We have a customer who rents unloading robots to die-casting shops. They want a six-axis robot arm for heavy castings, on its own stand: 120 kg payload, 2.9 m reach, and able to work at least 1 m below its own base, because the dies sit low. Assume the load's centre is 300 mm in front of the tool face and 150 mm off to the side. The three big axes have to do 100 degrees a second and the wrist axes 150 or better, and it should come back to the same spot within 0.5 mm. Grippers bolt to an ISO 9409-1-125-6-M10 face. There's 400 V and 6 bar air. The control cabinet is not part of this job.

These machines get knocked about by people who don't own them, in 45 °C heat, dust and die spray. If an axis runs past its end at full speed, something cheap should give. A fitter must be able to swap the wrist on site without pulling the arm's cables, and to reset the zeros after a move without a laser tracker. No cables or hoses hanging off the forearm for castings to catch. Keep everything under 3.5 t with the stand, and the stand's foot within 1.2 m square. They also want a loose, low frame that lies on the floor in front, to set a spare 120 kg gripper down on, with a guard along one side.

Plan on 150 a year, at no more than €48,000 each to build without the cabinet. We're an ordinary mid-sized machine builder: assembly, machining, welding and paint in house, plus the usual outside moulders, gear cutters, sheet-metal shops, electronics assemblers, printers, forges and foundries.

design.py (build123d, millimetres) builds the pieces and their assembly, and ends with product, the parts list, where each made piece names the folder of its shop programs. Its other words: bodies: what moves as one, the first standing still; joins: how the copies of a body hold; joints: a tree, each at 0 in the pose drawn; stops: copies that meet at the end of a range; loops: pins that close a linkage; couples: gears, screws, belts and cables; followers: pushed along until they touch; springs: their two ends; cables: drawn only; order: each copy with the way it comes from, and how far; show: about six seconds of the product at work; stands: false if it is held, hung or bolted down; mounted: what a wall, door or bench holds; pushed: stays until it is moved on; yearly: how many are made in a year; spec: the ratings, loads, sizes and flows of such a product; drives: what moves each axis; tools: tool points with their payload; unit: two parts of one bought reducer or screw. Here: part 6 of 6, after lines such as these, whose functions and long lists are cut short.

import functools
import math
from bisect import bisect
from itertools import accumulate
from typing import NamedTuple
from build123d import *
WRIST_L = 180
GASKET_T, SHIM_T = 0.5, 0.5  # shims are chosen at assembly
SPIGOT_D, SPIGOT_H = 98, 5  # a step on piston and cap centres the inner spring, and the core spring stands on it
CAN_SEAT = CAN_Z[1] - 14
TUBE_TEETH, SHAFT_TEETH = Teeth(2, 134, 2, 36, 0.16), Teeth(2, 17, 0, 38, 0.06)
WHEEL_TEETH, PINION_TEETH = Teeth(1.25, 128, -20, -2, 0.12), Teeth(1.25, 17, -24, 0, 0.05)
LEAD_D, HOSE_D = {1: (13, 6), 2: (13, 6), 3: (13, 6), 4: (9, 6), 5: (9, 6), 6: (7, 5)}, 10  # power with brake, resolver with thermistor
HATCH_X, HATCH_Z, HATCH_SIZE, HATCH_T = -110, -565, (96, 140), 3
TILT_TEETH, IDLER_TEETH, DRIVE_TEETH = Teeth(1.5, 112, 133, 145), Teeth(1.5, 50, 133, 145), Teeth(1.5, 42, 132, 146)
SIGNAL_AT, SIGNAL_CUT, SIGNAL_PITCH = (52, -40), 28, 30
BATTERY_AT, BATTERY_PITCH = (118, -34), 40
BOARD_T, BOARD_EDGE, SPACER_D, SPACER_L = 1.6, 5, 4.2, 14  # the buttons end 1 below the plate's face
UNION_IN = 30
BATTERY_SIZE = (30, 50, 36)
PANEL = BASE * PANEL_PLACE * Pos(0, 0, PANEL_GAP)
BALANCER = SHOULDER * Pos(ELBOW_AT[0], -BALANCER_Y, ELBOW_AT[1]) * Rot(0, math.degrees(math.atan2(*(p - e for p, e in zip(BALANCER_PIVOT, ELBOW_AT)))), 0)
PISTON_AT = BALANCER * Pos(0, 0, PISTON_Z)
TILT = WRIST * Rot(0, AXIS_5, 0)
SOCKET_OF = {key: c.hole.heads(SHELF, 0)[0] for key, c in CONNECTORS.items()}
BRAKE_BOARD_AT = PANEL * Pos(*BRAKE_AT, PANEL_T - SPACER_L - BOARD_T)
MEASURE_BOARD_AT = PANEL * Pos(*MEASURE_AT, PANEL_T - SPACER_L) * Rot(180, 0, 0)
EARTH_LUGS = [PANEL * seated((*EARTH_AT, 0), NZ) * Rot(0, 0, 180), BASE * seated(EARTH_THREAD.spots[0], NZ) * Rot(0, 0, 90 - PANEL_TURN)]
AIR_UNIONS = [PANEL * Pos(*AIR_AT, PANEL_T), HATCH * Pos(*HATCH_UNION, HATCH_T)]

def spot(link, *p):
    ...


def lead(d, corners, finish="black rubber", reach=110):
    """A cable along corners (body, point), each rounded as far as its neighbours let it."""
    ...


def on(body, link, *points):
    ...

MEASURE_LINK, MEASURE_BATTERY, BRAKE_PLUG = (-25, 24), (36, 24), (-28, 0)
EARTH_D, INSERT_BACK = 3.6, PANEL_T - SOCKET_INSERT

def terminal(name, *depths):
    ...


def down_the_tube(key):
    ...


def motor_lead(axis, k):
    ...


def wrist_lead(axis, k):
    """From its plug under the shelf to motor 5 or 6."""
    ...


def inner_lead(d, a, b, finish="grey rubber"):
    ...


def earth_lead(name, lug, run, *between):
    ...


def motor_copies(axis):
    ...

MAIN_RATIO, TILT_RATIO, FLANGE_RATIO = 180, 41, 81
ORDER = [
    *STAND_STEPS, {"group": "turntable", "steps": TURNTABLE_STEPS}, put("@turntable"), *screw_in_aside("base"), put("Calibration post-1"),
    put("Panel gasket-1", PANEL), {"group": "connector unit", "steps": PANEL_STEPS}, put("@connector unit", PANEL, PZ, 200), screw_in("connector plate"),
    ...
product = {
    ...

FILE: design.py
    "couples": [
        {"follows": "rotor 1", "drive": "axis 1", "ratio": MAIN_RATIO, "between": ["Turn reducer input-1", "Turn reducer carrier-1"], "unit": True},
        *[{"follows": f"rotor {n + 1}", "drive": f"axis {n + 1}", "ratio": s * MAIN_RATIO, "between": [f"Shoulder reducer input-{n}", f"Shoulder reducer carrier-{n}"], "unit": True}
          for n, s in ((1, 1), (2, -1))],
        {"follows": "intermediate", "drive": "axis 4", "ratio": -TUBE_TEETH.count / SHAFT_TEETH.count, "between": ["Intermediate shaft-1", "Tube gear-1"]},
        {"follows": "rotor 4", "drive": "intermediate", "ratio": WHEEL_TEETH.count / PINION_TEETH.count, "between": ["Motor pinion-1", "Intermediate wheel-1"]},
        {"follows": "tilt gear", "drive": "axis 5", "ratio": TILT_RATIO, "between": ["Tilt reducer input-1", "Tilt reducer carrier-1"], "unit": True},
        {"follows": "idler 1", "drive": "tilt gear", "ratio": -TILT_TEETH.count / IDLER_TEETH.count, "between": ["Idler-1", "Tilt gear-1"]},
        *[{"follows": f"idler {n + 1}", "drive": f"idler {n}", "ratio": -1, "between": [f"Idler-{n + 1}", f"Idler-{n}"]} for n in (1, 2)],
        {"follows": "drive pinion", "drive": "idler 3", "ratio": -IDLER_TEETH.count / DRIVE_TEETH.count, "between": ["Drive pinion-1", "Idler-3"]},
        {"follows": "rotor 5", "drive": "drive pinion", "ratio": 1, "between": ["Angle gearbox input-1", "Angle gearbox output-1"], "unit": True},
        {"follows": "rotor 6", "drive": "axis 6", "ratio": -FLANGE_RATIO, "between": ["Flange reducer input-1", "Flange reducer carrier-1"], "unit": True}],
    # rated is what the motors give at standstill; on axis 2 the motor gives 6400 Nm, and rated and peak are the reducer's.
    # Axis 3 holds 2450 Nm at most, which is without payload: 14 of 28 Nm.
    "drives": [{"joint": f"axis {axis}", "by": [motor_copies(axis)[part] for part in ("stator", "rotor")], "rated": rated, "peak": peak, "speed": speed, "brake": True}
               for axis, (rated, peak, speed) in enumerate([(4280, 12000, 100), (4900, 12000, 100), (4280, 12000, 100), (680, 1700, 210), (860, 1500, 150), (330, 960, 210)], 1)],
    "tools": [{"on": "Tool flange-1", "at": list(spot(TILT, 0, 0, -WRIST_L)), "payload_kg": 120}],
    "springs": [{"copy": f"{name} spring-1", "from": ["piston", list(spot(PISTON_AT, 0, 0, step))], "to": ["can", list(spot(BALANCER, 0, 0, CAN_SEAT - step))]}
                for name, step in (("Outer", 0), ("Inner", 0), ("Core", SPIGOT_H))],
    # Supply, all from the cabinet, which fuses each rail; its two stop chains and the cell's gate cut the drives and drop the brakes:
    #   400 V three-phase from six servo drives: 14 A (40 A peak) to motors 1 and 3, 21 A (limited to 40 A) to 2, 6 A (15 A) to 4 and 5, 2.5 A (7 A) to 6; 40 A contacts in the power socket, one lead with its earth core to each motor.
    #   24 V 6 A for the brakes: power socket to the brake board, and back to the socket's terminals; a pair in each motor's power lead.
    #   Six buttons release them by hand while a seventh is held. A clamp at each coil lets it drop in about 35 ms.
    #   24 V 0.3 A and the serial link: signal socket to the measurement board; without it, a 7.2 V battery pulses the resolvers and keeps their revolution counts.
    #   Each resolver and thermistor: its own screened lead from the measurement board. The wrist's four leads part at plugs behind the forearm's hatch.
    #   Air, 6 bar: a hose from the base to the forearm's hatch.
    #   Earth: from the power socket to a stud on the connector plate, and to a screw in the base.
    "cables": [
        *[motor_lead(axis, k) for axis in range(1, 7) for k in (0, 1)], *[wrist_lead(*key) for key in SOCKET_OF],
        lead(HOSE_D, down_the_tube("air") + on("forearm", AIR_UNIONS[1], (0, 0, HATCH_X - GASKET_T - HATCH_T), (0, 0, -UNION_IN)), "blue rubber"),
        inner_lead(9, terminal("brakes", -56), on("ground", BRAKE_BOARD_AT, *[(*BRAKE_PLUG, z) for z in (-6, -44)])),
        inner_lead(5, on("ground", PANEL, *[(*SIGNAL_AT, z) for z in (INSERT_BACK, -40)]), on("ground", MEASURE_BOARD_AT, *[(*MEASURE_LINK, z) for z in (BOARD_T + 6, 30)])),
        *[inner_lead(1.6, on("ground", PANEL, *[(BATTERY_AT[0] + 4 * x, BATTERY_AT[1], z) for z in (-BATTERY_SIZE[2], -48)]),
                     on("ground", MEASURE_BOARD_AT, *[(MEASURE_BATTERY[0] + x, MEASURE_BATTERY[1], z) for z in (BOARD_T + 6, 38)]), f"{colour} rubber") for x, colour in ((-1.25, "red"), (1.25, "black"))],
        earth_lead("plate", EARTH_LUGS[0], 65, (-113, 5, -40)), earth_lead("base", EARTH_LUGS[1], 75, (-15, 2, -62), (-93, 20, -70))],
    "order": ORDER,
    "show": [{"move": {"axis 2": -25, "axis 3": -20, "axis 5": 66}, "seconds": 1.2},
             {"move": {"axis 1": 80, "axis 2": 0, "axis 3": -15, "axis 4": -35, "axis 5": 80, "axis 6": 90}, "seconds": 1.4},
             {"move": {"axis 2": -55, "axis 3": -38, "axis 5": 30}, "seconds": 1.2},
             {"move": {"axis 1": 10, "axis 4": 120, "axis 5": 130, "axis 6": -220}, "seconds": 1.6},
             {"move": {f"axis {axis}": 0 for axis in range(1, 7)}, "seconds": 1.4}],
    "stands": False,
    "mounted": ["Foot plate-1", "Sill-1", "Sill-2"],  # the foot plate is anchored; the floor frame only lies there
    "spec": {"grams": 3020000, "volts": 400, "mates": [["Tool flange-1", "PCD 125"]], "loads": [{"on": "Tool flange-1", "newtons": 1200, "way": [0, 0, -1]}]},
}
